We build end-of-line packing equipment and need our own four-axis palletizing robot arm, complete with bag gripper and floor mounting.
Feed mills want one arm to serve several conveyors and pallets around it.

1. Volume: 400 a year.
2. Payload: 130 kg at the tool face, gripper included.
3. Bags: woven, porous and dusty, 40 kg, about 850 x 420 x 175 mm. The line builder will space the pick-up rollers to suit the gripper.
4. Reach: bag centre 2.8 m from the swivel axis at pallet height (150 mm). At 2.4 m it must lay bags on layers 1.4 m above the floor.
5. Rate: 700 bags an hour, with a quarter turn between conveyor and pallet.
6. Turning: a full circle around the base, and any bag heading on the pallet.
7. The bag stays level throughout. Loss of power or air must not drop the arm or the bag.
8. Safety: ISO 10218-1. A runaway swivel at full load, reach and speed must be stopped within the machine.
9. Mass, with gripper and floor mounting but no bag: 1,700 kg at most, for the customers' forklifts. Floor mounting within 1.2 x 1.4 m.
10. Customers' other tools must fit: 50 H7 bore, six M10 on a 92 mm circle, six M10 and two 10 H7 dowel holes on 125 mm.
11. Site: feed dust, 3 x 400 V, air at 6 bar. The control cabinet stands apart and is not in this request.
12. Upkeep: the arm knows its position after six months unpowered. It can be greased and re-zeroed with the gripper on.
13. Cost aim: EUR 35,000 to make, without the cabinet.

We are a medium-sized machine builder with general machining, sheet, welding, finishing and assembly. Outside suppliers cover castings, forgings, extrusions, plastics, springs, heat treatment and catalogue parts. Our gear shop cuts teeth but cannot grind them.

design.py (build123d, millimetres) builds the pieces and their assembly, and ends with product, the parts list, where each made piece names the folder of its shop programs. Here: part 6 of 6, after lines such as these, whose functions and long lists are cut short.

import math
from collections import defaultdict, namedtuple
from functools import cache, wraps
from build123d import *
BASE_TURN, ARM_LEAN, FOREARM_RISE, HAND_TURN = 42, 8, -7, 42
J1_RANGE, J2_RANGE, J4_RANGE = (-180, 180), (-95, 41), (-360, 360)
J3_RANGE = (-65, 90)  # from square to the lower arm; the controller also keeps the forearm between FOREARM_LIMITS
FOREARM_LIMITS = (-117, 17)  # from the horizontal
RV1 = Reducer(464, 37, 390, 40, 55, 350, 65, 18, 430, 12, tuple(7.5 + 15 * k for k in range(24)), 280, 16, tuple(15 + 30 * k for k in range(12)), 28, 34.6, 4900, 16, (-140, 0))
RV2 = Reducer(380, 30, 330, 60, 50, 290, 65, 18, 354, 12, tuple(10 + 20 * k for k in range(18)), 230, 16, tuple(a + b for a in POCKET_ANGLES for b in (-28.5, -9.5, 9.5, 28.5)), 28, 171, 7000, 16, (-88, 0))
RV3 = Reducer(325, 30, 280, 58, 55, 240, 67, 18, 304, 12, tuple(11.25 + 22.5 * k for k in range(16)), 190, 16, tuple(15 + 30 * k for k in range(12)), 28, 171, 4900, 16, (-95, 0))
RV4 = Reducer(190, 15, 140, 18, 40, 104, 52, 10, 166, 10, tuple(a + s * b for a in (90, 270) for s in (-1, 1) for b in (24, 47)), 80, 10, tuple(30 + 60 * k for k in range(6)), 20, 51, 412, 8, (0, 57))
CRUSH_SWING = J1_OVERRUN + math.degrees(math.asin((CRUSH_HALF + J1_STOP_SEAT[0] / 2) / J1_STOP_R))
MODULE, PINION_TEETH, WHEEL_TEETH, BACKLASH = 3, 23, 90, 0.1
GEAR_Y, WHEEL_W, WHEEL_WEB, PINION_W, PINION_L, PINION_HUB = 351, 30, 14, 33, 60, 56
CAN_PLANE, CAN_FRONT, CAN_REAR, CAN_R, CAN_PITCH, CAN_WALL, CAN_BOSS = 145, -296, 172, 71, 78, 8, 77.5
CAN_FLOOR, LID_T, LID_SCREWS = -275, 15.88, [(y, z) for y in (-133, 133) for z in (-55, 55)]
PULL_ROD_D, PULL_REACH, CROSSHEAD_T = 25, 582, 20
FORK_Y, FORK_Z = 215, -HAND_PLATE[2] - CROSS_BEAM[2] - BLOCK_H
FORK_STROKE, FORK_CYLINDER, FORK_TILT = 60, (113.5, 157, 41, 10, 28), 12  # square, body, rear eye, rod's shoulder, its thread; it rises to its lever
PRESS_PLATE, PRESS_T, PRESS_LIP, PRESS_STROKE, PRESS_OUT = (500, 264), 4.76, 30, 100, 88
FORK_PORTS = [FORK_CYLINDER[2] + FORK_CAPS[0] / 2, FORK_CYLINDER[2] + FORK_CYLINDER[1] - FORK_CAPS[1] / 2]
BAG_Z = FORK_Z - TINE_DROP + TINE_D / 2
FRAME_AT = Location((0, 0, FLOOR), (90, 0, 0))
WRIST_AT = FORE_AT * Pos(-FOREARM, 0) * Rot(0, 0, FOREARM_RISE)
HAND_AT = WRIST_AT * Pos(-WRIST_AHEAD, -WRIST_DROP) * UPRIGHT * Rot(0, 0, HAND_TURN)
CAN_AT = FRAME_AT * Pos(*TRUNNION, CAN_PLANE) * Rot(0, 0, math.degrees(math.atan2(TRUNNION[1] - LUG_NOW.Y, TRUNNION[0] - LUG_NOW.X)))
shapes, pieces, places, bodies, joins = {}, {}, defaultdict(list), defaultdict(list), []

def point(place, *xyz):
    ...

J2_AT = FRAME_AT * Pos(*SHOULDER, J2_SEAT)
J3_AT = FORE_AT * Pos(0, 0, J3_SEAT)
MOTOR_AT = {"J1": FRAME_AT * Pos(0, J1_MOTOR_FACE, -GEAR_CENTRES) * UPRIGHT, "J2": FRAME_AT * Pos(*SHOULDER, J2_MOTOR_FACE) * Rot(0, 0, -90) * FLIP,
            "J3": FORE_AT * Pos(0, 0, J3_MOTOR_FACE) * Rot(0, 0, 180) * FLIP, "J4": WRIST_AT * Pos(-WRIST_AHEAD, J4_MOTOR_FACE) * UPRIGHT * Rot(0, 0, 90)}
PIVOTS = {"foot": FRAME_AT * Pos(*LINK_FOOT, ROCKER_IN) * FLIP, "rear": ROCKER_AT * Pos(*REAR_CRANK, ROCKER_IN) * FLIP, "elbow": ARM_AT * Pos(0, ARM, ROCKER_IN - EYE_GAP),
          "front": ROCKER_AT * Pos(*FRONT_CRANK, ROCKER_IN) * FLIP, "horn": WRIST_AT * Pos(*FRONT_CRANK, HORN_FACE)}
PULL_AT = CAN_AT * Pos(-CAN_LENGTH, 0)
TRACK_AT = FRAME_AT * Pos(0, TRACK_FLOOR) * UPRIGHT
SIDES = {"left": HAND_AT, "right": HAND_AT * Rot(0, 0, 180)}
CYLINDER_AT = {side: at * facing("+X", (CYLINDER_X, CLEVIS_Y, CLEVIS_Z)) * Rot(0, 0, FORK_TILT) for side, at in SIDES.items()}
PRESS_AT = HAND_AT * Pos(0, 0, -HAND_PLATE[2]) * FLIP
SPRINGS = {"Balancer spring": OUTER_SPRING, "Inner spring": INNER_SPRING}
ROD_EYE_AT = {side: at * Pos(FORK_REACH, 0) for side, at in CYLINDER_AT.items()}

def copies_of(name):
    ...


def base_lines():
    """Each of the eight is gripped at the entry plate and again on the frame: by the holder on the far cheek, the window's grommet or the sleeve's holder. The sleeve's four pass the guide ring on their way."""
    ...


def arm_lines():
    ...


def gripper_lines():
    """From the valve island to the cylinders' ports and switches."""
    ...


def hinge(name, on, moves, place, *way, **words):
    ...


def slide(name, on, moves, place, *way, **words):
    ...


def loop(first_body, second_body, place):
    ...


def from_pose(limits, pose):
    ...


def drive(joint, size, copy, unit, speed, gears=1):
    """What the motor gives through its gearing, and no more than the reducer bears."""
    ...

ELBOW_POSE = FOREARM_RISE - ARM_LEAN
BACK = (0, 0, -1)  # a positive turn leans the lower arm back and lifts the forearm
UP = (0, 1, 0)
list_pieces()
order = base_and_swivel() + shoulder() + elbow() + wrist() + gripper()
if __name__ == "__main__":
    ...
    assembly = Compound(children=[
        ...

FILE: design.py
        *copies_of("Cap screw M8x20"),  # Cap screw M8x20
        *copies_of("Cap screw M8x25"),  # Cap screw M8x25
        *copies_of("Cap screw M8x30"),  # Cap screw M8x30
        *copies_of("Cap screw M8x35"),  # Cap screw M8x35
        *copies_of("Cap screw M8x55"),  # Cap screw M8x55
        *copies_of("Cap screw M8x120"),  # Cap screw M8x120
        *copies_of("Cap screw M10x25"),  # Cap screw M10x25
        *copies_of("Cap screw M10x30"),  # Cap screw M10x30
        *copies_of("Cap screw M10x35"),  # Cap screw M10x35
        *copies_of("Cap screw M10x40"),  # Cap screw M10x40
        *copies_of("Cap screw M10x60"),  # Cap screw M10x60
        *copies_of("Cap screw M10x80"),  # Cap screw M10x80
        *copies_of("Cap screw M10x160"),  # Cap screw M10x160
        *copies_of("Cap screw M12x35"),  # Cap screw M12x35
        *copies_of("Cap screw M12x40"),  # Cap screw M12x40
        *copies_of("Cap screw M12x50"),  # Cap screw M12x50
        *copies_of("Cap screw M12x55"),  # Cap screw M12x55
        *copies_of("Cap screw M16x45"),  # Cap screw M16x45
        *copies_of("Cap screw M16x50"),  # Cap screw M16x50
        *copies_of("Cap screw M16x55"),  # Cap screw M16x55
        *copies_of("Cap screw M16x60"),  # Cap screw M16x60
        *copies_of("Cap screw M16x70"),  # Cap screw M16x70
        *copies_of("Set screw M8x10"),  # Set screw M8x10
        *copies_of("Set screw M16x25"),  # Set screw M16x25
    ])
    product = {
        "name": "LP130F palletizing robot with bag fork gripper",
        "yearly": 400,
        "pieces": pieces,
        "bodies": dict(bodies),
        "joins": joins,
        "joints": [
            hinge("J1", "base", "frame", FRAME_AT, *UP, range=from_pose(J1_RANGE, -BASE_TURN)),
            # J2 and J3 limit each other: the controller keeps the forearm between 117 degrees below level and 17 above, and only outside that do links meet
            hinge("J2", "frame", "lower arm", J2_AT, *BACK, range=from_pose(J2_RANGE, ARM_LEAN), after={"J3": FOREARM_LIMITS[1] - J2_RANGE[1] - ELBOW_POSE}),
            hinge("J3", "lower arm", "forearm", J3_AT, *BACK, range=from_pose(J3_RANGE, ELBOW_POSE), after={"J2": FOREARM_LIMITS[1] - J3_RANGE[1] - ARM_LEAN}),
            hinge("rocker", "lower arm", "rocker", PIVOTS["elbow"]),
            hinge("rear link", "frame", "rear link", PIVOTS["foot"]),
            hinge("wrist", "forearm", "wrist", WRIST_AT),
            hinge("upper rod", "rocker", "upper rod", PIVOTS["front"]),
            hinge("J4", "wrist", "hand", HAND_AT, range=from_pose(J4_RANGE, HAND_TURN)),
            hinge("balancer", "frame", "balancer", CAN_AT),
            slide("pull rod", "balancer", "pull rod", CAN_AT * Pos(CAN_FRONT, 0), 1, 0, 0),
            hinge("J1 wheel", "frame", "J1 wheel", FRAME_AT * Pos(0, GEAR_Y), *UP),
            hinge("crush tube", "frame", "crush tube", TRACK_AT, 0, 0, -1, range=[0, 2 * CRUSH_SWING]),
            *[hinge(axis + " rotor", body, axis + " rotor", MOTOR_AT[axis]) for axis, body in (("J1", "frame"), ("J2", "frame"), ("J3", "forearm"), ("J4", "wrist"))],
            *[joint for side, at in SIDES.items() for joint in (
                hinge(side + " fork", "hand", side + " fork", at * Pos(0, FORK_Y, FORK_Z), 1, 0, 0),
                hinge(side + " cylinder", "hand", side + " cylinder", CYLINDER_AT[side]),
                slide(side + " piston", side + " cylinder", side + " piston", CYLINDER_AT[side] * Pos(FORK_PORTS[1], 0), -1, 0, 0, range=[0, FORK_STROKE]))],
            slide("press", "hand", "press", PRESS_AT, range=[-PRESS_OUT, PRESS_STROKE - PRESS_OUT]),
            slide("bag", "hand", "bag", HAND_AT * Pos(0, 0, BAG_Z), 0, 0, -1, range=[0, 800], loose=True, after={"left piston": FORK_STROKE, "right piston": FORK_STROKE}),
        ],
        "stops": [{"joint": "crush tube", "at": at, "between": [f"Crush cap-{k}", "Swivel frame-1"]} for at, k in ((0, 2), (2 * CRUSH_SWING, 1))],
        "followers": [{"joint": "crush tube", "between": [f"Crush cap-{k}", "Swivel stop pin-1"], "pushed": True} for k in (1, 2)],
        "loops": [
            loop("rear link", "rocker", PIVOTS["rear"]), loop("upper rod", "wrist", PIVOTS["horn"]), loop("pull rod", "lower arm", PULL_AT),
            *[loop(side + " piston", side + " fork", at) for side, at in ROD_EYE_AT.items()],
        ],
        "couples": [
            {"follows": "J1 wheel", "drive": "J1", "ratio": RV1.ratio, "between": ["J1 input sleeve-1", "J1 reducer output-1"], "unit": True},
            {"follows": "J1 rotor", "drive": "J1 wheel", "ratio": -WHEEL_TEETH / PINION_TEETH, "between": ["Pinion-1", "Centre gear-1"]},
            *[{"follows": axis + " rotor", "drive": axis, "ratio": ratio, "between": [axis + " input gear-1", axis + " reducer output-1"], "unit": True}
              for axis, ratio in (("J2", RV2.ratio), ("J3", -RV3.ratio), ("J4", RV4.ratio))],  # at J3 the case turns, and the output stands
        ],
        # The four springs pull with 9.1 kN at the least and 17.0 kN with the arm fully forward. They take 1260 N m off J2 at 45 degrees, 1850 at 60 and 2830 at 95,
        # so that the rated load asks no more than 86 % of its continuous torque. Their ends are ground, and at their shortest they keep the gap of EN 13906 between the coils.
        # A sweep to 60 degrees changes their stress by 170 MPa, one to 75 by 270, and the whole by 405 under a peak of 870; preset and shot-peened 54SiCr6 bears 430 for good, and sets above 1000.
        "springs": [{"copy": f"{name}-{k + 1}", "from": ["balancer", point(CAN_AT, CAN_FLOOR + size.seat, y, 0)], "to": ["pull rod", point(PULL_AT, PULL_REACH - size.seat, y, 0)]}
                    for name, size in SPRINGS.items() for k, y in enumerate((-CAN_PITCH, CAN_PITCH))],

        # A motor gives its rated torque up to 1500 rpm, and its top speed only for the middle of a move; at 3275 rpm it needs 356 of its 400 V.
        # A fork's cylinder acts on an arm of 78 when shut. Its air holds 368 N m and, without air, its end lock 390. J1 at full speed and reach asks 259: 205 for the bag, 38 for the fork itself and 16 for the press.
        "drives": [
            drive("J1", "Large", 1, RV1, 145, WHEEL_TEETH / PINION_TEETH), drive("J2", "Large", 2, RV2, 115), drive("J3", "Large", 3, RV3, 115), drive("J4", "Small", 1, RV4, 535),
            *[{"joint": side + " piston", "by": [f"Fork cylinder-{k + 1}", f"Fork piston-{k + 1}"], "rated": 3300, "peak": 4710, "speed": 200} for k, side in enumerate(SIDES)],
            {"joint": "press", "by": ["Press cylinder-1", "Press piston-1"], "rated": 200, "peak": 295, "speed": 300},  # its regulator is set to 1.5 bar, so that it steadies the bag and doesn't force the forks open
        ],
        "tools": [{"on": "Tool flange-1", "at": point(HAND_AT), "payload_kg": 130}],
        # The controller stands in its own cabinet and plugs in at the base's two sockets.
        # Rail 1: 3 x 400 V from the cabinet's four servo drivers, by the power socket (70 A a contact); 25 A rated and 66 A peak to each of J1, J2, J3 (4 x 6 mm2, plugs of 75 A), 5.5 A and 17 A to J4 (4 x 1.5 mm2, plug of 30 A).
        # Rail 2: 24 V, 4 A from the cabinet's brake outputs, by the signal socket (10 A a contact), to the four spring brakes, on a pair in each motor's cable.
        # Rail 3: 5 V, 0.6 A from the drivers' encoder inputs to the four absolute encoders, on shielded pairs.
        # Rail 4: 3.6 V, 0.4 mA from the battery through the battery board to the signal socket's encoder lines; it keeps the turn counts. The battery comes out with its own cover, and unplugs behind it; the board's capacitors bridge 18 minutes.
        # Rail 5: 24 V, 0.5 A from the cabinet's IO-Link port, on five of the user circuits, to the three valves, which keep their position without it; six cylinder switches and the pressure switch answer through the valve island, and a lost signal stops the robot.
        # Two air lines of 12 x 8 bring 6 bar to the wrist; the gripper takes one, through the regulator. A tube of 8 x 5.5 and a cable of five cores cross J4 in the loop.
        # J1 and J2 have cables of their own. J3, J4, user and air lines run in the sleeve to the forearm's box, and on in the trunk to the wrist's box.
        # Between the entry plate and their grips on the frame the eight lines lie free for 1.1 m or more, so that J1 twists them by 165 degrees a metre at most; torsion cable bears 180. The points between show only where they lie.
        # Earth: the power socket's earth contact goes to each motor by its cable's fourth core, and by leads of 10 mm2 to the stud on the panel and to a bare, machined point on the base, each with a serrated washer.
        # The stop buttons on cabinet and pendant open the contactors of rail 1 and cut rail 2, so that all brakes fall in.
        "cables": base_lines() + arm_lines() + gripper_lines(),
        "order": order,
        "show": [
            {"move": {"J2": -6, "J3": 24}, "seconds": 1},
            {"move": {"J1": 110, "J2": -30, "J3": 18, "J4": -160}, "seconds": 1.8},
            {"move": {"J2": -45, "J3": 10}, "seconds": 1},
            {"move": {"left piston": FORK_STROKE, "right piston": FORK_STROKE, "press": -PRESS_OUT}, "seconds": 0.6},
            {"move": {"bag": 115}, "seconds": 0.3},
            {"move": {"J2": -30, "J3": 18, "bag": 755}, "seconds": 1.2},
        ],
        "stands": False,
        "mounted": ["Floor plate-1", "Floor beam-1", "Floor beam-2"],
        "spec": {"grams": 1_555_000},
    }
